People who do make-up or take video calls at a desk need even light on the face, a mirror at eye level, and a place for brushes and small items. Many share the table with others and clear it every day. They need a desk mirror with a ring light on a storage base, which packs flat into a drawer and opens again without tools.

The mirror must suit short and tall users, seated. Its height and angle are set by hand and must stay where they are left. The light runs from warm to cool white, is dimmable, and is switched from within reach. Power comes from an ordinary phone charger. The product is used in dry rooms only.

It will sell for about 30 euros, so parts and assembly together should stay under 9 euros.

| Subject | Target or limit |
|---|---|
| Volume | 100,000 a year |
| Packed size, lead aside | at most 185 x 185 x 80 mm |
| Mass with lead | at most 750 g |
| Mirror | at least 100 mm across |
| Height of mirror centre above the table | from 260 mm or lower to 400 mm or higher |
| Tilt from upright | at least 25° down and 60° up |
| Force to change the height | 5 to 20 N |
| Stability, full height, mirror upright | stands on a 6° slope |
| Storage when packed | a 130 mm brush, 10 mm thick; items 20 mm thick |
| Supply | USB-A socket (plug 12.0 x 4.5 mm), 5 V, at most 2 A |
| Life | 1,000 openings and closings |

# The design

**Reaching 400 mm from an 80 mm package**

The packed height is the hard limit. A mirror of 110 mm with a 27 mm band of light round it makes a head 165 mm square. Shell and light dome together are 27 mm thick. That leaves about 50 mm for everything else.

| Choice | Taken | Alternative, and why it loses |
|---|---|---|
| Stowing the pole | Folds forward into a channel in the base | A pole that stays upright has tubes about 50 mm long, each gaining about 25 mm. With the hinge at 333 mm it needs (333 − 50) / 25 = 11.3, so 12 sliding tubes |
| Number of tubes | Four | On a 165 mm base, three tubes with the two longest strokes reach 231 + 82.5 + 73 = 386.5 mm. A larger base would cure that, but takes more room in the drawer |
| Holding the height | Greased O-rings | Twist clamps add pieces, and a lock to open and close, at each joint |
| Stability | Steel plate in the front of the base | A base 185 mm long puts the rear feet 10 mm further back: about 4.3 N x 10 mm = 0.04 N m. The plate gives 0.23 N m |
| LED current | Resistors | Constant-current drivers add parts and cost, against the 9 euro aim |

The head doubles as the lid. Folded, its back lies 0.6 mm above the tray's rim, and the top of the dome is at 42.6 + 27 = 69.6 mm.

**A pole that slides but does not swivel**

The tubes are 14, 12, 10 and 8 mm in diameter with 0.4 mm walls. All have a flat at the rear, so the head cannot turn and wind up its cable. The strokes are 82.5, 73 and 63.5 mm, 219 mm together. The mirror's centre moves from 231 to 450 mm.

Each sliding tube is guided by a ring in the mouth of the tube round it and by a shoe at its own foot. Fully drawn, these span 27 mm. The ring also stops the shoe.

The O-rings are 1.5 mm thick and squeezed by 0.3 to 0.4 mm. I estimate 10 N to slide a stage. The head weighs about 190 g by the volumes of its pieces, or 1.9 N, so it does not sink.

**Two pivots that keep their grip**

The head's centre of mass lies about 70 mm from its hinge, so it asks 1.9 N x 0.07 m = 0.13 N m. An M4 screw presses the hinge's cheeks onto two steel washers with 175 N. At a friction coefficient of 0.22 and a mean radius of 4.3 mm, the joint slips at 2 x 0.22 x 175 x 0.0043 = 0.33 N m. Three disc springs keep the load as the plastic settles.

The base pivot works the same way with an M5 screw and 285 N. Its washers slip on the cheeks, at a mean radius of 5.5 mm: 2 x 0.22 x 285 x 0.0055 = 0.7 N m. Upright, the sleeve's heel bears on the tray's rear rim, and two sprung tongues stand on pads in the channel. I estimate 1.4 N m to leave this detent. That is 1.4 / 0.137 = 10 N at the head's hinge with the pole pushed in, so it opens and folds without tools.

The lug that carries the pole has a long foot in a socket in the tray's floor. Two screws hold it near the pivot and a third holds its toe, because raising the pole lifts the toe.

**Keeping the base down**

The pole stands at the rear, 13 mm ahead of the rear feet's edge. At worst the head's mass hangs 70 − 13 = 57 mm behind that edge: 1.9 N x 0.057 m = 0.11 N m. The 4 mm steel plate weighs 188 g and lies 126 mm ahead of the edge. It resists with 1.84 N x 0.126 m = 0.23 N m before the rest of the base counts.

**Aiming for light without visible points**

A ring-shaped board carries 84 LEDs in a warm and a cool row. The dome's inner crest is 16.5 mm above the board, and the opal wall there is 1.5 mm thick. A row's LEDs are 464 / 42 = 11 mm apart, so the points should blend. A lit sample must show this, and even light on the face.

Each group of seven LEDs has 15 ohms. Twelve groups make 1.25 ohms, the cable adds 0.37 and the fuse about 0.04. With 2.8 V across the LEDs the current is (5 − 2.8) / 1.66, or about 1.33 A. An in-line remote with four keys switches, mixes and dims.

The fuse sits on the remote's control board, where the supply comes in. A chip fuse should carry only about three quarters of its rating for long. A 5.25 V charger drives (5.25 − 2.8) / 1.66 = 1.48 A, so the rating is 1.48 / 0.75, or 2 A.

**Materials and processes at 100,000 a year**

This volume pays for moulds. ABS serves for the housings, the tray and the sleeve, which keeps the cost down.

| Pieces | Material | Process, and what it asks of the shape |
|---|---|---|
| Tray, cover, rear shell, remote halves | ABS | Injection moulding; walls about 1.8 mm, cored thick places; 4° draft on the tray's pockets |
| Sleeve, collar | ABS | Injection moulding; slides for the sleeve's cross holes and detent noses |
| Lug, knuckle | PA6-GF30 | Injection moulding, split on the middle plane; hollow post and stem |
| Mouth rings; shoes | PA6; acetal | Injection moulding; slots let the rings' pegs give |
| Diffuser | Opal PC | Injection moulding; no ribs in the light path |
| Tubes | Aluminium 6061 | Drawn, sawn, the lower three drilled, anodised, the upper three crimped |
| Weight | Steel S235 | Stamped, tumbled, zinc plated; rounded corners |
| Boards | FR4 | Etched, placed by machine |
| Keypad | Silicone | Compression moulding |
| Strain reliefs | TPE | Moulded over the cable |
| Mirror tape | Foam | Die cut |

The mirror is bought cut to size, with a film on its back. Screws, nuts, washers, disc springs, O-rings, spring pin, feet, fuse and USB plug are bought in standard sizes.

**Building from the inside out**

1. Fit O-rings to the shoes. Crimp the top tube onto its shoe. Snap a ring into the next tube, push the smaller tube in from below, crimp the next shoe in behind it, and repeat outward. Crimp the knuckle into the top tube.
2. Put the collar on the lowest tube, press both into the sleeve with cement round the collar, and pin the tube.
3. Bolt the lug into the heel and set its friction.
4. Lower the pole into the tray and drive the lug's three screws from below. Add weight, cover and feet.
5. In the shell, lay the strain relief, solder the cable to the LED board and screw it down, place the tape, snap in the diffuser and stick in the mirror.
6. Bolt on the head, set its friction, solder the cables to the control board and close the remote.

**Check against the brief**

| Target | Verdict |
|---|---|
| Packed size | Met: 165 x 165 x 69.6 mm |
| Mass | Met by sum: about 630 g with lead; to be weighed |
| Mirror | Met: 110 mm |
| Height | Met: 231 to 450 mm |
| Tilt | Met: about 39° down, a few degrees less at some heights; about 180° back |
| Height force | To be tested: about 10 N, which rests on the friction of greased rubber |
| Slope | To be tested: estimated to stand to about 21° |
| Storage | Met: about 144 mm for the brush, 24 mm deep |
| Supply | Met: about 1.33 A, or 1.5 A from a 5.25 V charger; USB-A plug 12.0 x 4.5 mm |
| Life | To be tested; the strain in the detent's ABS tongues has to be worked out first |
| Cost | Not costed; ABS, resistors, clampless tubes and standard hardware serve it. Parts and assembly must be priced against 9 euros before release |

Weak spots that stay open:

- With the head leaning back, the base tips at about 0.3 N m and the hinge slips at 0.33. The user steadies the pole or tray with the other hand. At full height, slipping the hinge takes 0.33 / 0.149 = 2.2 N on the upright head's top edge, and 0.53 m above the table that puts 1.2 N m on the base. A screw slack enough to spare that hand would barely hold the head's 0.13; the life test must check the reserve over it. The buyer has yet to say whether two-handed setting will do.
- Drawing a stage out takes about 10 N, but the whole lamp weighs only 6.2 N. The push that frees the upright detent would also tip the base. The tray must be held down for both. If the buyer refuses that, the base needs suction feet.
- Fully drawn and leaned past about 50°, the pole outweighs its pivot's friction. The tubes must be pushed in before folding. If they are not, the mirror drops towards the table, so its glass has a film on the back that holds splinters; this adds some cost, and the tape's grip on the film has to be tested. The pole also needs a catch that blocks folding while it is drawn out; this isn't in the model yet.
- Play in the guides lets the mirror rock by an estimated 3 mm each way at full height. A trial with users must settle whether the guides' 0.12 mm play has to shrink.
- The tilt has no stop of its own. The shell meets the pole, and a hard push can dent a 0.4 mm tube wall. Knuckle and cheeks must get stops that meet first.
- The tray's floor under the lug and its rear rim have little reserve. With the tray held down, the rim's corners may yield from about 20 N on the pushed-in pole. Both need thicker walls or ribs there, and the life test must then watch them.
- The fuse blows quickly only from about twice its rating, or 4 A. Below that, and for any short in the lead between plug and remote, the charger has to limit a fault. How hot the 26 AWG cores get at 4 A is still to be worked out.

design.py (build123d, millimetres) builds the pieces and their assembly, and ends with product, the parts list, where each made piece names the folder of its shop programs. Its other words: bodies: what moves as one, the first standing still; joins: how the copies of a body hold; joints: a tree, each at 0 in the pose drawn; after: joints that move first; holds_by: the pair that keeps a setting, or hand, or load; stops: copies that meet at the end of a range; followers: pushed along until they touch; cables: drawn only; order: each copy with the way it comes from, and how far; show: about six seconds of the product at work; limbs: a latch, tab or flap that bends as part of its piece; yearly: how many are made in a year; spec: the ratings, loads, sizes and flows of such a product. Part 1 of 2:

FILE: design.py
"""Folding ring light with a mirror, on a telescoping pole and an organizer tray."""
from math import degrees, pi, radians, tan

from build123d import *


# Outline of head and tray; an inset is measured inward from it
SIZE, CORNER = 165, 65
FLAT = SIZE / 2 - CORNER  # half a straight side
WALL, RIB = 1.8, 1.1
DRAFT, FINE_DRAFT = 1, 0.5

# Base; heights from the floor
FOOT_D, FOOT_H, FEET = 10, 2, ((38, -66), (72, 35), (30, 74))
SEAM_Z, RIM_Z = 4, 42
RIM_INSET, DIVIDER_W, CHANNEL_W, CHANNEL_END, CROSS_Y, WELL_R = 6.5, 6.5, 32, 77, 30, 3
POCKET_Z, POCKET_DRAFT, CHANNEL_Z, WELL_WALL, FLOOR_T = 18, 4, 10, 1.4, 2
UNDER_Z = CHANNEL_Z - FLOOR_T
WEIGHT_SIDE, WEIGHT_R, WEIGHT_T = ((34, -77), (70, -45), (70, -25)), 5, UNDER_Z - SEAM_Z  # corners of its right half
COVER_GRID, BOSS_D, PILOT_D, CLEAR_D, SINK_D, CUP_D, WEIGHT_HOLE = 84, 5, 1.7, 2.5, 4.8, 8, 9  # for 2.2 tapping screws

# Pivots: a screw draws two cheeks onto steel washers through three DIN 2093 disc springs, stacked alternately
# Tilt, M4: 175 N, slips at 0.33 N m; the level head asks 0.13, and with the head leaning back the base tips at about 0.3
# Fold, M5: 285 N, slips at 0.7 N m, and at 1.4 N m out of the upright detent
DISCS, FRICTION_T = 3, 1
TILT_HOLE, TILT_WASHER, TILT_DISC, HUB_R = 4.2, (9, 4.3, 0.8), (8, 4.2, 0.4, 0.48), 6  # discs 0.6 high when free
FOLD_HOLE, FOLD_WASHER, FOLD_DISC, FOLD_R, FOLD_NUT = 5.2, (10, 5.3, 1), (10, 5.2, 0.5, 0.59), 7.5, 8  # discs 0.75 high when free
FOLD_Y, FOLD_Z, KEY_SLOT = 70, 28, 4
LUG_W, LUG_FOOT_W, LUG_TOE, LUG_POST, LUG_Y, LUG_Z = 8, 26, 22, 8, 70.7, 6  # the foot lies in a socket in the channel's floor
LUG_PITCH, LUG_BOSS, LUG_PILOT, LUG_DEEP, LUG_CLEAR, LUG_SINK = 13, 7, 2.5, 9, 3.4, 6.5  # for 2.9 tapping screws
LUG_TAIL, LUG_TAIL_W, LUG_TAIL_H = 6, 22, 5.5  # two screw diameters behind the screws, as high as their full thread
TOE_Y, TOE_PAD, TOE_H, TOE_PILOT, TOE_CLEAR = 50, 6, 5.2, 1.8, 2.6  # a 2.2 tapping screw holds the toe down; its pad lies under the folded sleeve
FORK_IN, FORK_OUT = LUG_W / 2 + FRICTION_T, 7.5
TRAP_R, TRAP_H, TRAP_FLATS = 6.5, 4, FOLD_NUT + 0.1  # boss on the right cheek, with a hexagon for the nut
POLE_Y, SLEEVE_D, SLEEVE_Z, HEEL_W, HEEL_FRONT, APRON_Z = 65, 22.4, 96.5, 28, 53, 32
TONGUE_T, TONGUE_W, TONGUE_Z, NOSE_Y, NOSE_W = 3, 9, 22, 56, 4  # upright detent: two tongues of the heel
PAD_X, PAD_END, DETENT = 14.3, 67, 0.9  # their noses stand so far over two pads in the channel
CREST_Z, RAMP = 23.2, 30  # nose and pad meet on a ramp that leans so many degrees from upright and ends at the nose's crest
PIN_D, PIN_L, PIN_Z, SEAT_Z = 2, 18, 38.5, 36  # cross pin and seat of the lowest tube
SLEEVE_DRAFT, REST_Y, SEAT_D, SEAT_L, COLLAR_D, COLLAR_H = 0.6, 10, 13.95, 3, 17.7, 5  # seat and collar grip the tube

# Pole, pushed in; tubes from the lowest up
TUBE_D = (14, 12, 10, 8)
TUBE_TOP = (147, 149.5, 152, 158)
TUBE_WALL, KEY_FLAT, PLAY, GUIDE_PLAY = 0.4, 1, 0.2, 0.12
BAND_H, RING_PEG, PEG_HOLE = 2, 5.5, 3.5
RING_L, RING_LAND, SHOE_L, SPIGOT_L = 19, 8, 6, 6
BEAD_W, BEAD_DEEP = 3, 0.4  # crimps that hold shoes and knuckle
CORD, GROOVE_W, SQUEEZE = 1.5, 2, {12: 0.3, 10: 0.35, 8: 0.4}  # O-rings in silicone grease: each stage slides at about 10 N
TUBE_FOOT = (SEAT_Z, *(PIN_Z + PIN_D / 2 + SHOE_L + k * (SPIGOT_L + SHOE_L) for k in range(3)))
STROKE = [TUBE_TOP[k] - RING_L - TUBE_FOOT[k + 1] for k in range(3)]
PULLED = (STROKE[0], 3, 1)  # how far each stage stands out
KNUCKLE_W, NECK_L = 6.4, 6.5
STEM_L, STEM_BORE, STEM_BEADS = 17, 3, (7.5, 13.5)

# Head; heights from its back
TILT, TILT_RANGE, LID = 41.5, (-38.8, 184.8), 178  # back from upright: as it stands, from stop to stop, and for folding
SHELL_H, BAND_W, DOME_H, MIRROR_INSET = 14, 27, 13, 27.5
DOME_T, MIRROR_T, TAPE_T, TAPE_W, TAPE_R, SEAT_INSET, LIP = 1.5, 2, 1, 80, 10, 29.5, 1
SEAT_H = SHELL_H - MIRROR_T - TAPE_T
CATCH_Z, BARB_Z, BARB, HOOK_ARC, HOOK_ANGLES = 4.6, 4.5, 0.6, 12, (14, 64)
EAR_IN, EAR_OUT, EAR_R = KNUCKLE_W / 2 + FRICTION_T, 11, 6.5
EAR_SEAT, EAR_ROOT = 6, 14  # floor of the screw's and the nut's pocket; length of a cheek's root
HINGE_Z = TUBE_TOP[3] + NECK_L
HINGE_UP = FOLD_Y + FOLD_Z - HINGE_Z  # so that the folded head covers the tray
HINGE_BACK = RIM_Z - FOLD_Z + FOLD_Y - POLE_Y + 0.6  # and just clears its rim
BOARD_Z, BOARD_T, BOARD_W, BOARD_HOLE, LED_GROUPS = 8, 1, 20, 2.7, 6
NOTCH_X, NOTCH_W, NOTCH_H, NICHE_TURN, NICHE_L, NICHE_Z = -15, 3.4, 2.2, 25, 20, 5  # the cable's way out of the back
LEDS_A_GROUP = 7
LED_PADS = [(-4 / (LED_GROUPS * LEDS_A_GROUP), BAND_W / 2 + across) for across in (0, -8.2, 8.2)]  # plus, warm, cool

# Remote and cable
REMOTE_L, REMOTE_W, REMOTE_H, REMOTE_R, REMOTE_EDGE = 74, 22, 11, 5, 2.5
CONTROL_L, CONTROL_W, CONTROL_Z, REMOTE_SCREWS = 64, 17, 3.6, ((-25, -5.6), (25, 5.6))
KEYS, KEY_PITCH, KEY_D, SWITCH_H, MAT_T, PILOT_LAMP = 4, 10, 7, 1.5, 0.8, (23.5, 1.6)
REMOTE_SINK, KEY_ROOM = 2.5, REMOTE_H - WALL - CONTROL_Z - BOARD_T
FUSE, FUSE_AT = (3.2, 1.6, 0.6), (-26.5, 2.3)  # a 1206 chip beside the supply's plus pad
SUPPLY_PADS, LAMP_PADS = ((-30.3, 2.3), (-30.3, -1.7)), ((30.3, 2.3), (30.3, -1.7), (30.3, -5.7))
CABLE_D, CORE_D, RELIEF_D, RELIEF_NECK, RELIEF_L, RELIEF_IN = 2.2, 0.8, 6.4, 4.5, 7, 1.5
RELIEF_HOLE = RELIEF_NECK - 0.3  # the housings squeeze the neck
USB_W, USB_H, USB_L, USB_T, GRIP = 12, 4.5, 12, 0.3, (16, 8, 19)  # USB-A plug

UP = (Align.CENTER, Align.CENTER, Align.MIN)
DOWN = (Align.CENTER, Align.CENTER, Align.MAX)
RIGHT, LEFT, FLIP = Rot(0, 90, 0), Rot(0, -90, 0), Rot(180, 0, 0)
NICHE = Pos(NOTCH_X, -SIZE / 2) * Rot(0, 0, NICHE_TURN)  # at the notch; its y points inward along the cable


def level(z):
    return Plane.XY.offset(z)


def outline(inset=0):
    return RectangleRounded(SIZE - 2 * inset, SIZE - 2 * inset, CORNER - inset)


def station(share, inset=BAND_W / 2):
    """A place on the ring, a share of the way round from the middle of its lower side; its y points inward."""
    bend = CORNER - BAND_W / 2
    quarter = 2 * FLAT + bend * pi / 2
    side, run = divmod(4 * quarter * share + FLAT, quarter)
    turn = degrees(max(run - 2 * FLAT, 0) / bend)
    return Rot(0, 0, 90 * side) * Pos(min(run - FLAT, FLAT), -FLAT) * Rot(0, 0, turn) * Pos(0, inset - CORNER)


def hooks(section):
    """A section of (inset, height) corners, swept through a short arc at each of the eight snap hooks."""
    with BuildPart() as hook:
        with BuildSketch(Plane.XZ):
            Polygon(*[(CORNER - inset, z) for inset, z in section], align=None)
        revolve(axis=Axis.Z, revolution_arc=HOOK_ARC)
    return [Rot(0, 0, 90 * k) * Pos(FLAT, FLAT) * Rot(0, 0, angle) * hook.part for k in range(4) for angle in HOOK_ANGLES]


def wells(wall=0, floor=0):
    """The three pockets and the channel, grown by a wall and a floor."""
    front, deep = RIM_INSET - SIZE / 2, RIM_Z - CHANNEL_Z + floor
    with BuildPart() as wells:
        with BuildSketch(level(RIM_Z)):
            outline(RIM_INSET + WELL_R)
            Rectangle(CHANNEL_W + 2 * (DIVIDER_W + WELL_R), SIZE, mode=Mode.SUBTRACT)
            with Locations((-SIZE / 2, CROSS_Y)):
                Rectangle(SIZE, DIVIDER_W + 2 * WELL_R, mode=Mode.SUBTRACT)
            offset(amount=WELL_R + wall)
        extrude(amount=POCKET_Z - floor - RIM_Z, taper=POCKET_DRAFT)
        fillet(wells.edges().group_by(Axis.Z)[0], 0.9 + wall)
        for down in (0, deep):  # the channel's front end leans like the pockets' walls
            lean, slope = (down * tan(radians(angle)) - wall for angle in (DRAFT, POCKET_DRAFT))
            with BuildSketch(level(RIM_Z - down)), Locations((0, front + slope)):
                RectangleRounded(CHANNEL_W - 2 * lean, CHANNEL_END - lean - front - slope, LIP + wall, align=(Align.CENTER, Align.MIN))
        loft(ruled=True)
    return wells.part


def detent_pads():
    """A pad on each wall of the channel: the heel's nose stands on the ramp at its top, and comes back over its sloping rear end."""
    wall = CHANNEL_W / 2
    with BuildPart() as pads:
        with BuildSketch(level(CHANNEL_Z)):
            Polygon((PAD_X - 0.1, HEEL_FRONT - 1), (wall + 0.3, HEEL_FRONT - 1), (wall + 0.3, PAD_END + 0.7), (PAD_X - 0.1, PAD_END - 3), align=None)
        extrude(amount=FOLD_Z - CHANNEL_Z, taper=FINE_DRAFT)
        split(bisect_by=Plane((PAD_X + DETENT, 0, CREST_Z), z_dir=(1, 0, -tan(radians(RAMP)))))
        mirror(about=Plane.YZ)
    return pads.part


def tray_openings():
    """Cut from below: the channel's rear wall under the rim, where the pivot turns, and a slot from the rear left pocket for the fold screw's key."""
    with BuildPart() as openings:
        with BuildSketch(level(SEAM_Z)), Locations((0, CHANNEL_END + 0.8)):
            Rectangle(CHANNEL_W - 0.4, 3)
        extrude(amount=RIM_Z - WALL - SEAM_Z, taper=DRAFT)
        with BuildSketch(level(SEAM_Z)), Locations((-(CHANNEL_W + DIVIDER_W) / 2 - 1, FOLD_Y)):
            Rectangle(DIVIDER_W + 4, KEY_SLOT + 0.8)
        extrude(amount=FOLD_Z + KEY_SLOT / 2 - SEAM_Z, taper=DRAFT)
    return openings.part


def make_tray():
    """Double-walled: a skirt round three pockets and the channel that takes the folded pole."""
    jackets, rooms, pads, openings = wells(WELL_WALL, FLOOR_T), wells(), detent_pads(), tray_openings()
    socket = (0, LUG_Y - LUG_TOE / 2)
    with BuildPart() as tray:
        with BuildSketch(level(SEAM_Z)):
            outline()
        extrude(amount=RIM_Z - SEAM_Z, taper=DRAFT)
        fillet(tray.edges().group_by(Axis.Z)[-1], 1)
        with BuildSketch(level(SEAM_Z)):  # cored from below
            outline(WALL)
        extrude(amount=RIM_Z - SEAM_Z - WALL, taper=DRAFT, mode=Mode.SUBTRACT)
        add(jackets)
        add(rooms, mode=Mode.SUBTRACT)
        add(pads)
        with BuildSketch(level(UNDER_Z)), Locations(socket):  # socket of the lug
            RectangleRounded(LUG_FOOT_W + 2 * WALL, LUG_TOE + LUG_POST + 2 * WALL, 1)
        extrude(amount=SEAM_Z - UNDER_Z, taper=DRAFT)
        with BuildSketch(level(LUG_Z)):
            with Locations(socket):
                Rectangle(LUG_FOOT_W + 0.05, LUG_TOE + LUG_POST + 0.05)
            with Locations((0, LUG_Y)):  # notch for the lug's tail
                Rectangle(LUG_TAIL_W + 2 * PLAY, 2 * LUG_TAIL)
        extrude(amount=CHANNEL_Z - LUG_Z, taper=-DRAFT, mode=Mode.SUBTRACT)
        add(openings, mode=Mode.SUBTRACT)
        with BuildSketch(level(POCKET_Z - FLOOR_T)), GridLocations(COVER_GRID, COVER_GRID, 2, 2):
            Circle(BOSS_D / 2)
            Rectangle(RIB + 0.2, 2 * CUP_D)  # ribs that bear on the weight
        extrude(amount=UNDER_Z + FLOOR_T - POCKET_Z, taper=DRAFT)
        sleeve_r = SLEEVE_D / 2 - (FOLD_Y - REST_Y + FOLD_Z - RIM_Z) * tan(radians(SLEEVE_DRAFT))
        with BuildSketch(level(CHANNEL_Z)), Locations((0, REST_Y)):  # rest for the folded sleeve
            Rectangle(CHANNEL_W / 2, RIB + 0.3)
        extrude(amount=FOLD_Z - FOLD_Y + POLE_Y - sleeve_r - CHANNEL_Z, taper=DRAFT)
        with Locations(level(UNDER_Z)), GridLocations(COVER_GRID, COVER_GRID, 2, 2):
            Cylinder(PILOT_D / 2, POCKET_Z - FLOOR_T - UNDER_Z - 2, align=UP, mode=Mode.SUBTRACT)
        with Locations((0, LUG_Y, SEAM_Z)), GridLocations(LUG_PITCH, 0, 2, 1):
            Cylinder(LUG_CLEAR / 2, LUG_Z - SEAM_Z, align=UP, mode=Mode.SUBTRACT)
        with Locations((0, TOE_Y, SEAM_Z)):
            Cylinder(TOE_CLEAR / 2, LUG_Z - SEAM_Z, align=UP, mode=Mode.SUBTRACT)
    return tray.part


def make_cover():
    """Closes the tray's underside and bears the weight."""
    with BuildPart() as cover:
        with BuildSketch(level(SEAM_Z)):
            outline()
        extrude(amount=FOOT_H - SEAM_Z, taper=DRAFT)
        fillet(cover.edges().group_by(Axis.Z)[0], 1)
        with BuildSketch(level(SEAM_Z)):  # locating lip
            outline(WALL + PLAY)
            offset(amount=-RIB, mode=Mode.SUBTRACT)
        extrude(amount=2)
        with BuildSketch(level(SEAM_Z)), GridLocations(COVER_GRID, COVER_GRID, 2, 2):
            Circle(CUP_D / 2)
        extrude(amount=UNDER_Z - SEAM_Z, taper=DRAFT)
        with Locations((0, LUG_Y, SEAM_Z)), GridLocations(LUG_PITCH, 0, 2, 1):  # room for the heads of the lug's screws
            Hole(LUG_SINK / 2)
        with Locations((0, TOE_Y, SEAM_Z)):
            Hole(SINK_D / 2)
        with Locations(level(FOOT_H)), GridLocations(COVER_GRID, COVER_GRID, 2, 2):
            Cone(SINK_D / 2 + 0.1, SINK_D / 2, UNDER_Z - WALL - FOOT_H, align=UP, mode=Mode.SUBTRACT)
            Hole(CLEAR_D / 2)
    return cover.part


def weight_corners():
    return [*WEIGHT_SIDE, *[(-x, y) for x, y in reversed(WEIGHT_SIDE)]]


def make_weight():
    """A plate in the front of the base, as far from the pole as it can lie."""
    with BuildPart() as weight:
        with BuildSketch() as blank:
            Polygon(*weight_corners(), align=None)
            fillet(blank.vertices(), WEIGHT_R)
            with Locations((0, -COVER_GRID / 2)), GridLocations(COVER_GRID, 0, 2, 1):
                Circle(WEIGHT_HOLE / 2, mode=Mode.SUBTRACT)
        extrude(amount=WEIGHT_T)
    return weight.part


def make_lug():
    """An eye on a hollow post, on a wide foot with a long toe and a short tail; its origin is the pivot."""
    floor, post, block = LUG_Z - FOLD_Z, LUG_Y - FOLD_Y, LUG_DEEP + FLOOR_T
    with BuildPart() as lug:
        for ahead, length, height, width in ((LUG_TOE / 2, LUG_TOE + LUG_POST, CHANNEL_Z - LUG_Z, LUG_FOOT_W),  # foot
                                             (-LUG_TAIL / 2, LUG_TAIL, LUG_TAIL_H, LUG_TAIL_W),  # tail
                                             (LUG_Y - TOE_Y, TOE_PAD, TOE_H, TOE_PAD),  # pad of the toe's screw
                                             (0, LUG_POST - 0.1, block, LUG_PITCH + LUG_BOSS), (0, LUG_POST - 0.2, -floor, LUG_W - 0.6)):  # screw block, post
            with BuildSketch(Plane.YZ), Locations((post - ahead, floor)):
                Rectangle(length, 2 * height)
            extrude(amount=width / 2, both=True, taper=FINE_DRAFT)
        split(bisect_by=level(floor))
        with BuildSketch(Plane.YZ):
            Circle(FOLD_R)
        extrude(amount=LUG_W / 2, both=True, taper=DRAFT)
        with BuildSketch(Plane.YZ.offset(2), Plane.YZ.rotated((0, 0, 180)).offset(2)):  # the eye rubs on its rims only
            Circle(FOLD_R - 2)
        extrude(amount=LUG_W / 2, mode=Mode.SUBTRACT)
        with Locations((0, post, floor)):
            Cone(LUG_POST / 4 + 0.1, LUG_POST / 4 - 0.1, -floor - FOLD_R, align=UP, mode=Mode.SUBTRACT)
        with Locations((0, post, floor)), GridLocations(LUG_PITCH, 0, 2, 1):
            Cone(LUG_PILOT / 2 + 0.04, LUG_PILOT / 2 - 0.04, LUG_DEEP, align=UP, mode=Mode.SUBTRACT)
        with Locations((0, TOE_Y - FOLD_Y, floor)):
            Cone(TOE_PILOT / 2 + 0.03, TOE_PILOT / 2 - 0.03, TOE_H, align=UP, mode=Mode.SUBTRACT)
        Cylinder(FOLD_HOLE / 2, LUG_W, rotation=(0, 90, 0), mode=Mode.SUBTRACT)
    return lug.part


def keyed(radius):
    """Section of the pole's pieces: round, with a flat at the rear that keys each stage in the next."""
    with BuildSketch() as section:
        Circle(radius)
        with Locations((0, 2 * radius - KEY_FLAT)):
            Rectangle(2 * radius, 2 * radius, mode=Mode.SUBTRACT)
        fillet(section.vertices().group_by(Axis.Y)[-1], 1)
    return section.sketch


def rod(radius, low, high):
    """A length of the keyed section."""
    section = keyed(radius)
    with BuildPart() as rod:
        with BuildSketch(level(low)):
            add(section)
        extrude(amount=high - low)
    return rod.part


def sleeve_bore():
    """The room in the sleeve: a short seat for the tube's foot, a drafted hollow, and a step for the collar."""
    seat, mouth = rod(SEAT_D / 2, SEAT_Z, SEAT_Z + SEAT_L), SEAT_D / 2 + PLAY
    step, hollow = SLEEVE_Z - COLLAR_H, COLLAR_D / 2 - 0.4
    with BuildPart() as bore:
        with BuildSketch(Plane.XZ):
            Polygon((0, SEAT_Z + SEAT_L), (mouth, SEAT_Z + SEAT_L), (mouth + 0.05, RIM_Z - 1), (hollow - 0.6, RIM_Z + 1), (hollow, step), (COLLAR_D / 2, step),
                    (COLLAR_D / 2 + 0.08, SLEEVE_Z), (0, SLEEVE_Z), align=None)
        revolve(axis=Axis.Z)
        add(seat)
    return Pos(0, POLE_Y - FOLD_Y, -FOLD_Z) * bore.part


def make_collar():
    """Closes the sleeve's mouth and holds the lowest tube there."""
    bore = rod(SEAT_D / 2, -SEAT_L, 0)
    with BuildPart() as collar:
        with BuildSketch():
            Circle(COLLAR_D / 2)
        extrude(amount=-COLLAR_H, taper=DRAFT)
        add(bore, mode=Mode.SUBTRACT)
        with Locations((0, 0, -SEAT_L)):
            Cone(SEAT_D / 2 + 2 * PLAY, SEAT_D / 2 + PLAY, COLLAR_H - SEAT_L, align=DOWN, mode=Mode.SUBTRACT)
    return collar.part

def make_sleeve():
    """Socket of the lowest tube, with a forked heel and the tongues of the upright detent; its origin is the pivot."""
    axis, front, rear = POLE_Y - FOLD_Y, HEEL_FRONT - FOLD_Y, CHANNEL_END - FOLD_Y - 0.05
    deck, top, bore = RIM_Z - FOLD_Z, SLEEVE_Z - FOLD_Z, sleeve_bore()
    under, apron, tip, side, nose = deck - FLOOR_T, APRON_Z - FOLD_Z, TONGUE_Z - FOLD_Z, HEEL_W / 2, PAD_X + DETENT
    crest, run = CREST_Z - FOLD_Z, (CREST_Z - TONGUE_Z) * tan(radians(RAMP))
    with BuildPart() as sleeve:
        with BuildSketch(level(under)), Locations(((FORK_IN + FORK_OUT) / 2, (front + rear) / 2)):  # cheek
            Rectangle(FORK_OUT - FORK_IN + 2 * under * tan(radians(FINE_DRAFT)), rear - front - 0.6)
        extrude(amount=-under - FOLD_R - 1, taper=FINE_DRAFT)
        with BuildSketch(Plane.YZ):
            Circle(FOLD_R)
            Polygon((FOLD_R, 0), (FOLD_R, under), (front, under), (front, apron), (-FOLD_R - 3, apron), (-FOLD_R, 0), align=None)
        extrude(amount=HEEL_W, mode=Mode.INTERSECT)
        with BuildSketch(level(under)), Locations((side - TONGUE_T / 2, front + 0.2 + TONGUE_W / 2)):  # tongue
            RectangleRounded(TONGUE_T - 0.1, TONGUE_W, 0.8)
        extrude(amount=tip - under, taper=2 * DRAFT)
        with BuildSketch(Plane.XZ.offset(FOLD_Y - NOSE_Y)):  # its nose: a ramp below to let go, and one above to come back
            Polygon((side - 1, tip), (nose - run, tip), (nose, crest), (nose, crest + 0.5), (side - 1, tip + 5.5), align=None)
        extrude(amount=NOSE_W / 2, both=True)
        mirror(about=Plane.YZ)
        with BuildSketch(level(under)), Locations((0, front + 0.2 + WALL / 2)):  # apron
            Rectangle(HEEL_W - 2 * TONGUE_T - 2, WALL)
        extrude(amount=apron - under, taper=DRAFT)
        with BuildSketch(level(under)), Locations((0, front + 0.2 + TONGUE_W / 2)):  # stiffens the tongues' roots
            Rectangle(HEEL_W - TONGUE_T, TONGUE_W - 0.6)
        extrude(amount=-1.5)
        with BuildSketch(level(under)), Locations((0, axis)):  # seat of the tube
            Circle(PIN_L / 2)
        extrude(amount=SEAT_Z - FOLD_Z - under, taper=DRAFT)
        with BuildSketch(Plane.YZ.offset(FORK_OUT - PLAY)):  # holds the nut on all six flats
            Circle(TRAP_R)
            RegularPolygon(TRAP_FLATS / 2, 6, major_radius=False, rotation=90, mode=Mode.SUBTRACT)
        extrude(amount=TRAP_H + PLAY, taper=FINE_DRAFT)
        with BuildSketch(level(under)), Locations((0, (front + rear) / 2)):
            RectangleRounded(HEEL_W, rear - front, 1)
        extrude(amount=FLOOR_T)
        fillet(sleeve.edges().group_by(Axis.Z)[-1], 0.6)
        with BuildSketch(level(deck)), Locations((0, axis)):
            Circle(SLEEVE_D / 2)
        extrude(amount=top - deck, taper=SLEEVE_DRAFT)
        fillet(sleeve.edges().group_by(Axis.Z)[-1], 0.6)
        add(bore, mode=Mode.SUBTRACT)
        with BuildSketch(Plane.YZ):
            Circle(FOLD_HOLE / 2)
            with Locations((axis, PIN_Z - FOLD_Z)):
                Circle(PIN_D / 2)
        extrude(amount=side, both=True, mode=Mode.SUBTRACT)
    return sleeve.part


def tube_holes(k):
    """Height above the foot, and size, of a tube's cross holes."""
    return [(PIN_Z - SEAT_Z, PIN_D)] * (k == 0) + [(TUBE_TOP[k] - TUBE_FOOT[k] - RING_PEG, PEG_HOLE)] * (k < 3)

def bead(radius, z):
    """The ring by which a crimp narrows a diameter."""
    with BuildPart() as bead:
        with BuildSketch(Plane.XZ):
            with BuildLine():
                ThreePointArc((radius, z - BEAD_W / 2), (radius - BEAD_DEEP, z), (radius, z + BEAD_W / 2))
                Line((radius, z + BEAD_W / 2), (radius, z - BEAD_W / 2))
            make_face()
        revolve(axis=Axis.Z)
    return bead.part


def make_tube(k, crimped=True):
    """A sliding tube is crimped onto its shoe, the top one onto the knuckle too."""
    radius, length = TUBE_D[k] / 2, TUBE_TOP[k] - TUBE_FOOT[k]
    crimps = [SPIGOT_L / 2] * (k > 0) + [length - down for down in STEM_BEADS] * (k == 3) if crimped else []
    outer, bore = rod(radius, 0, length), rod(radius - TUBE_WALL, 0, length)
    beads = [(bead(radius - TUBE_WALL, z), bead(radius, z)) for z in crimps]
    with BuildPart() as tube:
        add(outer)
        for inside, outside in beads:
            add(outside, mode=Mode.SUBTRACT)
            bore -= inside
        add(bore, mode=Mode.SUBTRACT)
        for z, d in tube_holes(k):
            with Locations((0, 0, z)):
                Cylinder(d / 2, 2 * TUBE_D[k], rotation=(0, 90, 0), mode=Mode.SUBTRACT)
    return tube.part


def pegs(k):
    """Two pegs along x for the holes of a tube, with a lead-in on their lower side."""
    r, bore, size = TUBE_D[k] / 2 - 0.02, TUBE_D[k] / 2 - TUBE_WALL, PEG_HOLE - PLAY
    with BuildPart() as pegs:
        with BuildSketch(Plane.XZ):
            Polygon((bore - 0.3, size), (bore - 0.3, -size * 0.75), (r, 0), (r, size), align=None)
        revolve(axis=Axis.Z)
        Cylinder(size / 2, 2 * TUBE_D[k], rotation=(0, 90, 0), mode=Mode.INTERSECT)
    return pegs.part


def ring_bore(k):
    """Close on the next tube at the mouth, where it guides, and wider below."""
    inner = TUBE_D[k + 1] / 2
    return rod(inner + GUIDE_PLAY / 2, -RING_LAND, BAND_H) + rod(inner + PLAY / 2, -RING_L, -RING_LAND)


def make_ring(k):
    """The bright bush in a tube's mouth: guides the next tube, which locks its pegs, and stops that tube's shoe."""
    band, shank = rod(TUBE_D[k] / 2, 0, BAND_H), rod(TUBE_D[k] / 2 - TUBE_WALL, -RING_L, 0)
    catch, bore = Pos(0, 0, -RING_PEG) * pegs(k), ring_bore(k)
    with BuildPart() as ring:
        add(band)
        fillet(ring.edges().group_by(Axis.Z)[-1], 0.3)
        add([shank, catch])
        add(bore, mode=Mode.SUBTRACT)
        with Locations((0, 0, -1)):  # slots let the pegs give
            Box(2, TUBE_D[k], RING_L, align=DOWN, mode=Mode.SUBTRACT)
    return ring.part


def groove_root(k):
    return TUBE_D[k - 1] / 2 - TUBE_WALL - CORD + SQUEEZE[TUBE_D[k]]


def make_shoe(k):
    """Plug in the foot of a sliding tube; its O-ring rubs in the tube round it."""
    own, outer = TUBE_D[k] / 2 - TUBE_WALL, TUBE_D[k - 1] / 2 - TUBE_WALL - GUIDE_PLAY / 2
    land, crimp = (SHOE_L - GROOVE_W) / 2, bead(own, SPIGOT_L / 2)
    steps = [rod(outer, -SHOE_L, land - SHOE_L), rod(groove_root(k), land - SHOE_L, -land), rod(outer, -land, 0), rod(own, 0, SPIGOT_L)]
    with BuildPart() as shoe:
        add(steps)
        chamfer(shoe.edges().group_by(Axis.Z)[0] + shoe.edges().group_by(Axis.Z)[-1], 0.3)
        add(crimp, mode=Mode.SUBTRACT)
        with Locations((0, -KEY_FLAT / 2, -SHOE_L)):
            Cone(own - 2, own - 2.15, SHOE_L + SPIGOT_L, align=UP, mode=Mode.SUBTRACT)
    return shoe.part


def make_knuckle():
    """Eye of the head's hinge, with a hollow stem for the top tube; its origin is the pivot."""
    bore = TUBE_D[3] / 2 - TUBE_WALL
    neck, stem = rod(TUBE_D[3] / 2, -NECK_L, 2 - HUB_R), rod(bore, -NECK_L - STEM_L, -NECK_L)
    crimps = [bead(bore, -NECK_L - down) for down in STEM_BEADS]
    with BuildPart() as knuckle:
        add(neck)
        Box(KNUCKLE_W - PLAY, TUBE_D[3], 2 * NECK_L, mode=Mode.INTERSECT)
        add(stem)
        chamfer(knuckle.edges().group_by(Axis.Z)[0], 0.5)
        add(crimps, mode=Mode.SUBTRACT)
        with Locations((0, -KEY_FLAT / 2, -NECK_L)):
            Cone(STEM_BORE / 2, STEM_BORE / 2 - 0.2, STEM_L, align=DOWN, mode=Mode.SUBTRACT)
        with BuildSketch(Plane.YZ):
            Circle(HUB_R)
        extrude(amount=KNUCKLE_W / 2, both=True, taper=DRAFT)
        Cylinder(TILT_HOLE / 2, KNUCKLE_W, rotation=(0, 90, 0), mode=Mode.SUBTRACT)
    return knuckle.part


def ears():
    """The two cheeks of the head's hinge. They are cut back to the pivot's line in front, so that they clear the tray's rim as the lid lifts."""
    with BuildPart() as ears:
        with BuildSketch(), Locations((0, HINGE_UP)), GridLocations(EAR_IN + EAR_OUT, 0, 2, 1):
            Rectangle(EAR_OUT - EAR_IN + 2 * HINGE_BACK * tan(radians(FINE_DRAFT)), 3 * EAR_ROOT)
        extrude(amount=-HINGE_BACK - 2 * EAR_R, taper=FINE_DRAFT)
        with BuildSketch(Plane.YZ.offset(EAR_IN - 1)) as side, Locations((HINGE_UP, -HINGE_BACK)):
            Circle(EAR_R + 0.05)
            Polygon((0, 0), (EAR_R, -0.5), (EAR_ROOT, HINGE_BACK + 1), (0, HINGE_BACK + 1), align=None)
            fillet(side.vertices().filter_by_position(Axis.X, HINGE_UP - 0.1, HINGE_UP + 0.1).sort_by(Axis.Y)[-2], 3)
        extrude(amount=EAR_OUT, taper=FINE_DRAFT, mode=Mode.INTERSECT)
        mirror(about=Plane.YZ)
    return ears.part


def pivot_pocket(side):
    """Hole through one cheek, with a round pocket for the screw's head on the right and a hexagon for the nut on the left."""
    with BuildPart() as pocket:
        with BuildSketch(level(EAR_SEAT)):
            Circle(4.7) if side > 0 else RegularPolygon(3.6, 6, major_radius=False)
        extrude(amount=EAR_OUT, taper=-DRAFT)
        Cylinder(TILT_HOLE / 2, EAR_SEAT, align=UP)
    return Pos(0, HINGE_UP, -HINGE_BACK) * Rot(0, 90 * side, 0) * pocket.part


def niche(wall=0):
    """Trough in the head's back, in which strain relief and cable lie when it is folded; grown by a wall."""
    wide, narrow, end, tip = RELIEF_D / 2 + PLAY + wall, NOTCH_W / 2 + wall, NICHE_L + wall, NICHE_L - RELIEF_L - 0.5
    with BuildPart() as niche:
        with BuildSketch():
            Polygon((narrow, -2), (wide, tip), (wide, end), (-wide, end), (-wide, tip), (-narrow, -2), align=None)
        extrude(amount=BOARD_Z, taper=DRAFT)
        with BuildSketch(Plane.YZ):
            Polygon((-2, 0), (end, 0), (end, BOARD_Z), (tip - wall, BOARD_Z), (tip - wall, BOARD_Z - WALL + 0.9 * wall), (2, NOTCH_H + wall), (-2, NOTCH_H + wall), align=None)
        extrude(amount=2 * wide, both=True, mode=Mode.INTERSECT)
    return NICHE * niche.part


WINDOW = [(BAND_W + 0.1, 0), (SEAT_INSET - 0.1, 0), (SEAT_INSET - 0.2, CATCH_Z), (BAND_W + 0.3, CATCH_Z)]


def make_shell():
    """Back of the head: a channel for the LED board round the mirror's seat."""
    cheeks, windows, pockets = ears(), hooks(WINDOW), [pivot_pocket(side) for side in (1, -1)]
    trough, hump = niche(), niche(WALL) & extrude(level(WALL / 2) * outline(LIP), SHELL_H)
    ledges = hooks([(BAND_W + 0.3, CATCH_Z), (SEAT_INSET + 1, CATCH_Z), (SEAT_INSET + 1, CATCH_Z + 2.5), (BAND_W + 1, CATCH_Z + 2.5), (BAND_W + 0.3, CATCH_Z + 1)])
    with BuildPart() as shell:
        with BuildSketch(level(SHELL_H)):
            outline()
        extrude(amount=-SHELL_H, taper=DRAFT)
        fillet(shell.edges().group_by(Axis.Z)[0], 1.5)
        with BuildSketch(level(SHELL_H)):
            outline(WALL)
        extrude(amount=WALL - SHELL_H, taper=DRAFT, mode=Mode.SUBTRACT)
        add(hump)
        fillet(shell.edges().filter_by_position(Axis.Z, WALL - 0.1, WALL + 0.1), 0.6)
        with BuildSketch(level(SHELL_H)):  # rebate for the diffuser
            outline(LIP)
        extrude(amount=-2, mode=Mode.SUBTRACT)
        with BuildSketch(level(WALL)):  # raised seat of the mirror, hollow behind
            outline(SEAT_INSET - 0.4)
        extrude(amount=SEAT_H - WALL, taper=3)
        with BuildSketch():
            outline(SEAT_INSET - 0.4 + WALL)
        extrude(amount=SEAT_H - WALL, taper=3, mode=Mode.SUBTRACT)
        add(ledges)
        add(windows, mode=Mode.SUBTRACT)
        with BuildSketch(level(WALL)):  # bosses and ribs under the LED board
            with Locations(*[station(k / LED_GROUPS) for k in range(LED_GROUPS)]):
                Circle(BOSS_D / 2)
            with Locations(*[station((k + 0.5) / LED_GROUPS) for k in range(LED_GROUPS)]):
                Rectangle(RIB + 0.1, BOARD_W / 2)
        extrude(amount=BOARD_Z - WALL, taper=DRAFT)
        with Locations(level(BOARD_Z)), Locations(*[station(k / LED_GROUPS) for k in range(LED_GROUPS)]):
            Hole(PILOT_D / 2, BOARD_Z - WALL + 0.3)
        add(cheeks)
        with BuildSketch(level(WALL)), Locations((0, (SEAT_INSET + WALL - SIZE) / 2)):  # ribs tie the cheeks to both walls
            with GridLocations(EAR_IN + EAR_OUT, 0, 2, 1), GridLocations(EAR_OUT - EAR_IN - WALL + PLAY, 0, 2, 1):
                Rectangle(RIB + 0.1, SEAT_INSET - 0.5)
        extrude(amount=BOARD_Z - WALL - 1, taper=DRAFT)
        for x in (-(EAR_IN + EAR_OUT) / 2, (EAR_IN + EAR_OUT) / 2):  # coring
            for z, wide, long in ((WALL, 3.5, EAR_ROOT - 3), (EAR_R - HINGE_BACK, 3.1, EAR_R - 1)):
                with BuildSketch(level(z)), Locations((x, HINGE_UP + WALL + long / 2)):
                    RectangleRounded(wide, long, 1)
            loft(mode=Mode.SUBTRACT)
        add(pockets, mode=Mode.SUBTRACT)
        add(trough, mode=Mode.SUBTRACT)
        with BuildSketch(Plane(NICHE * Pos(0, NICHE_L - 0.5, NICHE_Z) * Rot(-90, 0, 0))):  # slot for the relief's neck, which the LED board closes
            with Locations((0, -RELIEF_HOLE)):
                SlotCenterToCenter(2 * RELIEF_HOLE, RELIEF_HOLE, rotation=90)
        extrude(amount=WALL + 1, mode=Mode.SUBTRACT)
    return shell.part


def make_diffuser():
    """Opal dome; its outer lip lies in the shell's rebate, and hooks on its inner skirt snap under the ledges."""
    inner, skirt, lip = BAND_W - DOME_T, SEAT_H, SHELL_H - 1.8
    clips = hooks([(inner + 0.1, skirt), (inner + 0.3, WALL + 0.5), (BAND_W + 0.1, WALL + 0.5), (BAND_W + 0.3 + BARB, BARB_Z - 0.5),
                   (BAND_W + 0.3 + BARB, BARB_Z), (BAND_W + 0.15, BARB_Z), (BAND_W + 0.1, skirt)])
    with BuildPart() as diffuser:
        with BuildSketch(Plane((SIZE / 2, 0, 0), x_dir=(-1, 0, 0), z_dir=(0, 1, 0))):
            with BuildLine():
                ThreePointArc((0, SHELL_H), (BAND_W / 2, SHELL_H + DOME_H), (BAND_W, SHELL_H))
                Polyline((BAND_W, SHELL_H), (BAND_W + 0.1, skirt), (inner + 0.1, skirt), (inner, SHELL_H))
                ThreePointArc((inner, SHELL_H), (BAND_W / 2, SHELL_H + DOME_H - DOME_T), (2 * LIP + 0.3, SHELL_H))
                Polyline((2 * LIP + 0.3, SHELL_H), (2 * LIP + 0.25, lip), (LIP + PLAY + 0.05, lip), (LIP + PLAY, SHELL_H), (0, SHELL_H))
            make_face()
        with BuildSketch(mode=Mode.PRIVATE) as path:
            outline()
        sweep(path=path.wire())
        add(clips)
    return diffuser.part


def make_led_board():
    with BuildPart() as board:
        with BuildSketch():
            outline((BAND_W - BOARD_W) / 2)
            offset(amount=-BOARD_W, mode=Mode.SUBTRACT)
            with Locations(*[station(k / LED_GROUPS) for k in range(LED_GROUPS)]):
                Circle(BOARD_HOLE / 2, mode=Mode.SUBTRACT)
        extrude(amount=BOARD_T)
    return board.part


def make_mirror():
    with BuildPart() as glass:
        with BuildSketch():
            outline(MIRROR_INSET)
        extrude(amount=MIRROR_T)
        chamfer(glass.edges().group_by(Axis.Z)[-1], 0.4)
    return glass.part


def make_tape():
    with BuildPart() as tape:
        with BuildSketch():
            RectangleRounded(TAPE_W, TAPE_W, TAPE_R)
        extrude(amount=TAPE_T)
    return tape.part


def case_block(inset):
    """Half of the remote's outside, or of the room in it, standing on its seam at z = 0."""
    with BuildPart() as block:
        with BuildSketch():
            RectangleRounded(REMOTE_L - 2 * inset, REMOTE_W - 2 * inset, REMOTE_R - inset)
        extrude(amount=REMOTE_H / 2 - inset, taper=DRAFT)
        fillet(block.edges().group_by(Axis.Z)[-1], REMOTE_EDGE - inset)
    return block.part


def make_remote_top():
    dish, board, ceiling = case_block(0) - case_block(WALL), CONTROL_Z + BOARD_T - REMOTE_H / 2, REMOTE_H / 2 - WALL
    with BuildPart() as top:
        add(dish)
        with BuildSketch():  # rebate
            RectangleRounded(REMOTE_L - WALL, REMOTE_W - WALL, REMOTE_R - WALL / 2)
        extrude(amount=LIP + 0.1, mode=Mode.SUBTRACT)
        Cylinder(RELIEF_HOLE / 2, REMOTE_L, rotation=(0, 90, 0), mode=Mode.SUBTRACT)
        with Locations(level(board)), Locations(*REMOTE_SCREWS):
            Cone(BOSS_D / 2 - 0.3, BOSS_D / 2 - 0.2, ceiling - board, align=UP)
            Cylinder(PILOT_D / 2, ceiling - board + 0.5, align=UP, mode=Mode.SUBTRACT)
        with GridLocations(KEY_PITCH, 0, KEYS, 1):
            Hole(KEY_D / 2 + PLAY)
        with Locations(PILOT_LAMP):
            Hole(0.8)
    return top.part


def make_remote_bottom():
    dish, board, floor = FLIP * (case_block(0) - case_block(WALL)), CONTROL_Z - REMOTE_H / 2, WALL - REMOTE_H / 2
    with BuildPart() as bottom:
        add(dish)
        with BuildSketch():  # locating lip
            RectangleRounded(REMOTE_L - WALL - 0.3, REMOTE_W - WALL - PLAY, REMOTE_R - WALL / 2)
            RectangleRounded(REMOTE_L - 2 * WALL, REMOTE_W - 2 * WALL, REMOTE_R - WALL, mode=Mode.SUBTRACT)
            Rectangle(REMOTE_L, RELIEF_HOLE, mode=Mode.SUBTRACT)
        extrude(amount=LIP)
        Cylinder(RELIEF_HOLE / 2, REMOTE_L, rotation=(0, 90, 0), mode=Mode.SUBTRACT)
        with BuildSketch(level(floor - 0.5)):  # screw cups, and ribs under the keys
            with Locations(*REMOTE_SCREWS):
                Circle(CUP_D / 2)
            with GridLocations(KEY_PITCH, 0, KEYS, 1):
                Rectangle(RIB, REMOTE_W - WALL)
        extrude(amount=board - floor + 0.5)
        with Locations(level(-REMOTE_H / 2)), Locations(*REMOTE_SCREWS):
            Cylinder(SINK_D / 2, REMOTE_SINK, align=UP, mode=Mode.SUBTRACT)
            Cylinder(CLEAR_D / 2, CONTROL_Z, align=UP, mode=Mode.SUBTRACT)
    return bottom.part


def make_control_board():
    with BuildPart() as board:
        with BuildSketch():
            RectangleRounded(CONTROL_L, CONTROL_W, 1)
            with Locations(*REMOTE_SCREWS):
                Circle(BOARD_HOLE / 2, mode=Mode.SUBTRACT)
        extrude(amount=BOARD_T)
    return board.part


def make_fuse():
    with BuildPart() as fuse:
        Box(*FUSE, align=UP)
    return fuse.part


def make_keypad():
    """Stands on the control board on two rails; a stud under each key reaches its switch."""
    length = KEYS * KEY_PITCH + 1
    with BuildPart() as pad:
        Box(length, CONTROL_W - 1, KEY_ROOM, align=UP)
        Box(length, CONTROL_W - 3.4, KEY_ROOM - MAT_T, align=UP, mode=Mode.SUBTRACT)
        with Locations(level(KEY_ROOM)), GridLocations(KEY_PITCH, 0, KEYS, 1):
            Cylinder(KEY_D / 2, WALL + 1, align=UP)
            Cone(1.6, 2, KEY_ROOM - SWITCH_H - PLAY, align=DOWN)
        fillet(pad.edges().group_by(Axis.Z)[-1], 0.8)
    return pad.part


def make_strain_relief():
    """Moulded onto the cable and bonded to its jacket. Its groove takes a wall that lies under z = 0; the cable leaves along +z."""
    bore, neck, r = CABLE_D / 2, RELIEF_NECK / 2, RELIEF_D / 2
    with BuildPart() as relief:
        with BuildSketch(Plane.XZ):
            Polygon((bore, -WALL - RELIEF_IN), (r, -WALL - RELIEF_IN), (r, -WALL), (neck, -WALL), (neck, 0), (r - 0.3, 0), (r - 0.3, 0.8), (neck, 1.4),
                    (neck, 2.8), (r - 0.2, 3.4), (r - 0.2, 4.6), (neck, 5.2), (neck - 0.4, RELIEF_L), (bore, RELIEF_L), align=None)
        revolve(axis=Axis.Z)
    return relief.part


def make_plug_shell():
    with BuildPart() as shell:
        with BuildSketch():
            RectangleRounded(USB_W, USB_H, 0.5)
            offset(amount=-USB_T, mode=Mode.SUBTRACT)
        extrude(amount=USB_L)
        with Locations((-2.8, 0, 5.8), (2.8, 0, 5.8)):
            Box(2.3, USB_H, 2.3, mode=Mode.SUBTRACT)
    return shell.part


def make_plug_body():
    with BuildPart() as body:
        Box(*GRIP, align=DOWN)
        fillet(body.edges().filter_by(Axis.Z), 2.4)
        with Locations((0, 0, -GRIP[2])):
            Cone(CABLE_D / 2 + 0.6, CABLE_D / 2 + 1.6, 9, align=DOWN)
        with BuildSketch(), Locations((0, -0.975)):  # tongue
            RectangleRounded(USB_W - 2 * USB_T, 1.95, 0.2)
        extrude(amount=USB_L - USB_T)
    return body.part


def make_screw(d, length, head_d, head_h, point=0.5):
    """Pan head with a cross recess."""
    with BuildPart() as screw:
        Cylinder(head_d / 2, head_h, align=UP)
        fillet(screw.edges().group_by(Axis.Z)[-1], head_h / 2)
        Cylinder(d / 2, length, align=DOWN)
        chamfer(screw.edges().group_by(Axis.Z)[0], point)
        with Locations((0, 0, head_h)), PolarLocations(0, 2, angular_range=180):
            Box(head_d / 2, d / 5, head_h / 2, align=DOWN, mode=Mode.SUBTRACT)
    return screw.part


def make_button_screw(d, length, head_d, head_h, key):
    """Button head with a hexagon socket."""
    with BuildPart() as screw:
        with BuildSketch(Plane.XZ):
            with BuildLine():
                Polyline((0.7 * key, head_h), (0, head_h), (0, -length), (d / 2 - 0.6, -length), (d / 2, 0.6 - length), (d / 2, 0), (head_d / 2, 0), (head_d / 2, 0.4))
                RadiusArc((0.7 * key, head_h), (head_d / 2, 0.4), d)
            make_face()
        revolve(axis=Axis.Z)
        with BuildSketch(level(head_h)):
            RegularPolygon(key / 2, 6, major_radius=False)
        extrude(amount=-0.7 * head_h, mode=Mode.SUBTRACT)
    return screw.part


def make_lock_nut(d, flats, hexagon, height):
    with BuildPart() as nut:
        with BuildSketch():
            RegularPolygon(flats / 2, 6, major_radius=False)
        extrude(amount=hexagon)
        with Locations((0, 0, hexagon)):
            Cone(0.47 * flats, 0.4 * flats, height - hexagon, align=UP)
        Hole(d / 2)
    return nut.part


def make_washer(outside, bore, thickness):
    with BuildPart() as washer:
        Cylinder(outside / 2, thickness, align=UP)
        Hole(bore / 2)
    return washer.part

def make_disc_spring(outside, bore, thickness, height):
    """As it is pressed in its stack."""
    with BuildPart() as disc:
        with BuildSketch(Plane.XZ):
            Polygon((outside / 2, 0), (outside / 2, thickness), (bore / 2, height), (bore / 2, height - thickness), align=None)
        revolve(axis=Axis.Z)
    return disc.part


def make_o_ring(k):
    """As it lies round its shoe."""
    path = keyed(groove_root(k) + CORD / 2).wire()
    with BuildPart() as ring:
        with BuildSketch(Plane(path @ 0, z_dir=path % 0)):
            Circle(CORD / 2)
        sweep(path=path)
    return ring.part


def make_spring_pin(length):
    with BuildPart() as pin:
        Cylinder(PIN_D / 2, length)
        chamfer(pin.edges().filter_by(GeomType.CIRCLE), 0.2)
        Hole(PIN_D / 2 - 0.2)
        Box(0.2, PIN_D, length, align=(Align.CENTER, Align.MIN, Align.CENTER), mode=Mode.SUBTRACT)
    return pin.part


def make_foot():
    with BuildPart() as foot:
        Cone(FOOT_D / 2 - 0.8, FOOT_D / 2, FOOT_H, align=DOWN)
    return foot.part


# Places
STAGE = [Pos(0, POLE_Y, sum(PULLED[:k])) for k in range(4)]
FOLD = Pos(0, FOLD_Y, FOLD_Z)
HINGE = Pos(0, POLE_Y, HINGE_Z + sum(PULLED))
HEAD = HINGE * Rot(90 - TILT, 0, 0) * Pos(0, -HINGE_UP, HINGE_BACK)
REMOTE = Pos(-262, -11, REMOTE_H / 2) * Rot(0, 0, 68)
TILT_SEAT, FOLD_SEAT = HINGE * RIGHT * Pos(0, 0, EAR_SEAT), FOLD * LEFT * Pos(0, 0, FORK_OUT)  # where the screws' stacks begin
OUTLET, ENDS = HEAD * NICHE * Pos(0, NICHE_L, NICHE_Z) * Rot(90, 0, 0), [REMOTE * side * Pos(0, 0, REMOTE_L / 2) for side in (RIGHT, LEFT)]
CONTROL = REMOTE * Pos(0, 0, CONTROL_Z - REMOTE_H / 2)
PLUG = Pos(-320, -20, GRIP[1] / 2) * Rot(90, 0, 0)


def stack(seat, washer, disc):
    """Places of a pivot's disc springs, every other one turned over, and last of its screw."""
    return [seat * Pos(0, 0, washer[2] + (k + k % 2) * disc[3]) * Rot(180 * (k % 2), 0, 0) for k in range(DISCS)] + [seat * Pos(0, 0, washer[2] + DISCS * disc[3])]


if __name__ == "__main__":
    screw, lug_screw = make_screw(2.2, 6.5, 4.2, 1.8, 0.7), make_screw(2.9, 9.5, 5.5, 2.4, 0.9)
    tilt_friction, fold_friction = make_washer(2 * HUB_R, TILT_WASHER[1], FRICTION_T), make_washer(2 * FOLD_R, FOLD_WASHER[1], FRICTION_T)
    tilt_disc, fold_disc = make_disc_spring(*TILT_DISC), make_disc_spring(*FOLD_DISC)
    tilt_stack, fold_stack = stack(TILT_SEAT, TILT_WASHER, TILT_DISC), stack(FOLD_SEAT, FOLD_WASHER, FOLD_DISC)
    relief, foot = make_strain_relief(), make_foot()
    assembly = Compound(children=[
        Location() * make_tray(),  # Tray-1
        Location() * make_cover(),  # Bottom cover-1
        Pos(0, 0, SEAM_Z) * make_weight(),  # Weight-1
        *[Pos(0, 0, UNDER_Z - WALL) * at * FLIP * screw for at in GridLocations(COVER_GRID, COVER_GRID, 2, 2)],  # Cover screw
        *[Pos(side * x, y, FOOT_H) * foot for x, y in FEET for side in (-1, 1)],  # Foot
        FOLD * make_lug(),  # Pivot lug-1

        *[Pos(0, LUG_Y, SEAM_Z) * at * FLIP * lug_screw for at in GridLocations(LUG_PITCH, 0, 2, 1)],  # Lug screw
        Pos(0, TOE_Y, SEAM_Z) * FLIP * screw,  # Toe screw-1
        FOLD * make_sleeve(),  # Sleeve-1
        Pos(0, POLE_Y, SLEEVE_Z) * make_collar(),  # Sleeve collar-1
        *[FOLD * side * Pos(0, 0, LUG_W / 2) * fold_friction for side in (RIGHT, LEFT)],  # Fold friction washer
        FOLD_SEAT * make_washer(*FOLD_WASHER),  # Fold washer-1
        *[at * fold_disc for at in fold_stack[:DISCS]],  # Fold disc spring
        fold_stack[DISCS] * make_button_screw(5, 25, 9.5, 2.75, 3),  # Fold screw-1
        FOLD * RIGHT * Pos(0, 0, FORK_OUT) * make_lock_nut(5, FOLD_NUT, 4.7, 6.2),  # Fold nut-1
        *[HINGE * side * Pos(0, 0, KNUCKLE_W / 2) * tilt_friction for side in (RIGHT, LEFT)],  # Friction washer
        TILT_SEAT * make_washer(*TILT_WASHER),  # Washer-1
        *[at * tilt_disc for at in tilt_stack[:DISCS]],  # Disc spring
        tilt_stack[DISCS] * make_screw(4, 20, 8, 3.1),  # Tilt screw-1
        HINGE * Rot(90 - TILT, 0, 0) * LEFT * Pos(0, 0, EAR_SEAT) * make_lock_nut(4, 7, 3.2, 5),  # Lock nut-1
        Pos(0, POLE_Y, PIN_Z) * RIGHT * make_spring_pin(PIN_L),  # Sleeve pin-1
        STAGE[0] * Pos(0, 0, TUBE_FOOT[0]) * make_tube(0),  # Tube 14-1
        STAGE[1] * Pos(0, 0, TUBE_FOOT[1]) * make_tube(1),  # Tube 12-1
        STAGE[2] * Pos(0, 0, TUBE_FOOT[2]) * make_tube(2),  # Tube 10-1
        STAGE[3] * Pos(0, 0, TUBE_FOOT[3]) * make_tube(3),  # Tube 8-1
        STAGE[0] * Pos(0, 0, TUBE_TOP[0]) * make_ring(0),  # Mouth ring 14-1
        STAGE[1] * Pos(0, 0, TUBE_TOP[1]) * make_ring(1),  # Mouth ring 12-1
        STAGE[2] * Pos(0, 0, TUBE_TOP[2]) * make_ring(2),  # Mouth ring 10-1
        STAGE[1] * Pos(0, 0, TUBE_FOOT[1]) * make_shoe(1),  # Shoe 12-1
        STAGE[2] * Pos(0, 0, TUBE_FOOT[2]) * make_shoe(2),  # Shoe 10-1
        STAGE[3] * Pos(0, 0, TUBE_FOOT[3]) * make_shoe(3),  # Shoe 8-1
        STAGE[1] * Pos(0, 0, TUBE_FOOT[1] - SHOE_L / 2) * make_o_ring(1),  # Friction ring 12-1
        STAGE[2] * Pos(0, 0, TUBE_FOOT[2] - SHOE_L / 2) * make_o_ring(2),  # Friction ring 10-1
        STAGE[3] * Pos(0, 0, TUBE_FOOT[3] - SHOE_L / 2) * make_o_ring(3),  # Friction ring 8-1
        HINGE * make_knuckle(),  # Knuckle-1
        HEAD * make_shell(),  # Rear shell-1
        HEAD * Pos(0, 0, BOARD_Z) * make_led_board(),  # LED board-1
        *[HEAD * station(k / LED_GROUPS) * Pos(0, 0, BOARD_Z + BOARD_T) * screw for k in range(LED_GROUPS)],  # Board screw
        HEAD * Pos(0, 0, SEAT_H) * make_tape(),  # Mirror tape-1
        HEAD * Pos(0, 0, SEAT_H + TAPE_T) * make_mirror(),  # Mirror-1
        HEAD * make_diffuser(),  # Diffuser-1
        *[at * relief for at in (OUTLET, *ENDS)],  # Strain relief
        REMOTE * make_remote_bottom(),  # Remote bottom-1
        CONTROL * make_control_board(),  # Control board-1
        CONTROL * Pos(*FUSE_AT, BOARD_T) * make_fuse(),  # Fuse-1
        CONTROL * Pos(0, 0, BOARD_T) * make_keypad(),  # Keypad-1
        REMOTE * make_remote_top(),  # Remote top-1
        *[REMOTE * Pos(*at, REMOTE_SINK - REMOTE_H / 2) * FLIP * screw for at in REMOTE_SCREWS],  # Remote screw
        PLUG * make_plug_body(),  # Plug body-1
        PLUG * make_plug_shell(),  # Plug shell-1
    ])


def made(name, material, finish, **words):
    return {name: {"folder": name.lower().replace(" ", "_"), "material": material, "finish": finish, **words}}


def point(place, *at):
    return list((place * Pos(*at)).position)


def way(place, *along):
    return list((place * Pos(*along)).position - place.position)


def on(body, place, along):
    return [body, point(place, 0, 0, 0), way(place, *along)]


def slack(start, end, *stops):
    """A cable's run between two held ends, in smooth curves through (body, x, y, z)."""
    path = [Vector(start[1]), *(Vector(stop[1:]) for stop in stops), Vector(end[1])]
    return [start, *[[stop[0], list(stop[1:]), list((after - before).normalized())] for stop, before, after in zip(stops, path, path[2:])], end]


def put(copies, source=None, travel=30):
    return {"put": copies.split(", "), **({"from": source, "travel": travel} if source else {})}


def several(name, count):
    return ", ".join(f"{name}-{k + 1}" for k in range(count))


BLACK, ABOVE, BELOW, FRONT = "#3a383c plastic", [0, 0, 1], [0, 0, -1], way(HEAD, 0, 0, 1)
TUBING = "aluminium 6061-T6", "#2b292d anodised"
MILD, SPRUNG = {"material": "mild steel", "finish": "zinc steel"}, {"material": "spring steel 51CrV4", "finish": "phosphated, dark grey", "flexible": True}
SMALL_SCREW, USB = {"bought": "TAPPING 2.2x6.5"}, "USB plug, USB-A, moulded on a 2.2 mm cable, 5 V 2 A"
STAGES = ("lower stage", "middle stage", "top stage")
PUSHED_IN = {name: -out for name, out in zip(STAGES, PULLED)}
TONGUES, TONGUE_ROOT, TONGUE_SWING = {"right tongue": 1, "left tongue": -1}, RIM_Z - FLOOR_T - 2, 5
INNER, TIP, LYING = Pos(0, 0, -WALL - RELIEF_IN), Pos(0, 0, RELIEF_L), CABLE_D / 2
KEY_X = {f"{name} key": (k - (KEYS - 1) / 2) * KEY_PITCH for k, name in enumerate(("power", "mode", "brighter", "dimmer"))}
KEY_SPAN, KEY_SWING = 6.5, 4  # 0.45 at the stud: its gap and the switch's travel

# 1.5 m of cable with 26 AWG cores in a TPE jacket: three from the head to the remote, two from there to the plug
LAMP_LEAD = [on("head", OUTLET * INNER, ABOVE), *slack(
    on("head", OUTLET * TIP, ABOVE), on("base", ENDS[0] * TIP, BELOW),
    ("head", *point(HEAD * NICHE, 0, 1, NOTCH_H - LYING)), ("head", -16, 38, 245), ("tube 8", -20, 42, 234), ("tube 10", -24, 58, 210), ("tube 12", -17, 76, 182), ("tube 12", -47, 84, 165), ("tube 12", -94, 88, 155),
    ("pole", -119, 94, 124), ("pole", -117, 102, 80), ("base", -114, 110, 47), ("base", -147, 118, 28), ("base", -186, 122, 25), ("base", -223, 110, 9),
    ("base", -239, 68, 20), ("base", -241, 45, 15)), on("base", ENDS[0] * INNER, BELOW)]
SUPPLY_LEAD = [on("base", ENDS[1] * INNER, ABOVE), *slack(
    on("base", ENDS[1] * TIP, ABOVE), on("base", PLUG * Pos(0, 0, -GRIP[2] - 9), ABOVE),
    *[("base", x, y, LYING) for x, y in ((-298, -95), (-325, -120), (-350, -90), (-353, 55), (-371, 85), (-389, 55), (-392, -90), (-410, -120),
                                            (-428, -90), (-430, 65), (-395, 120), (-338, 105), (-321, 50))])]

product = {
    "name": "Folding ring light with mirror",
    "yearly": 100000,
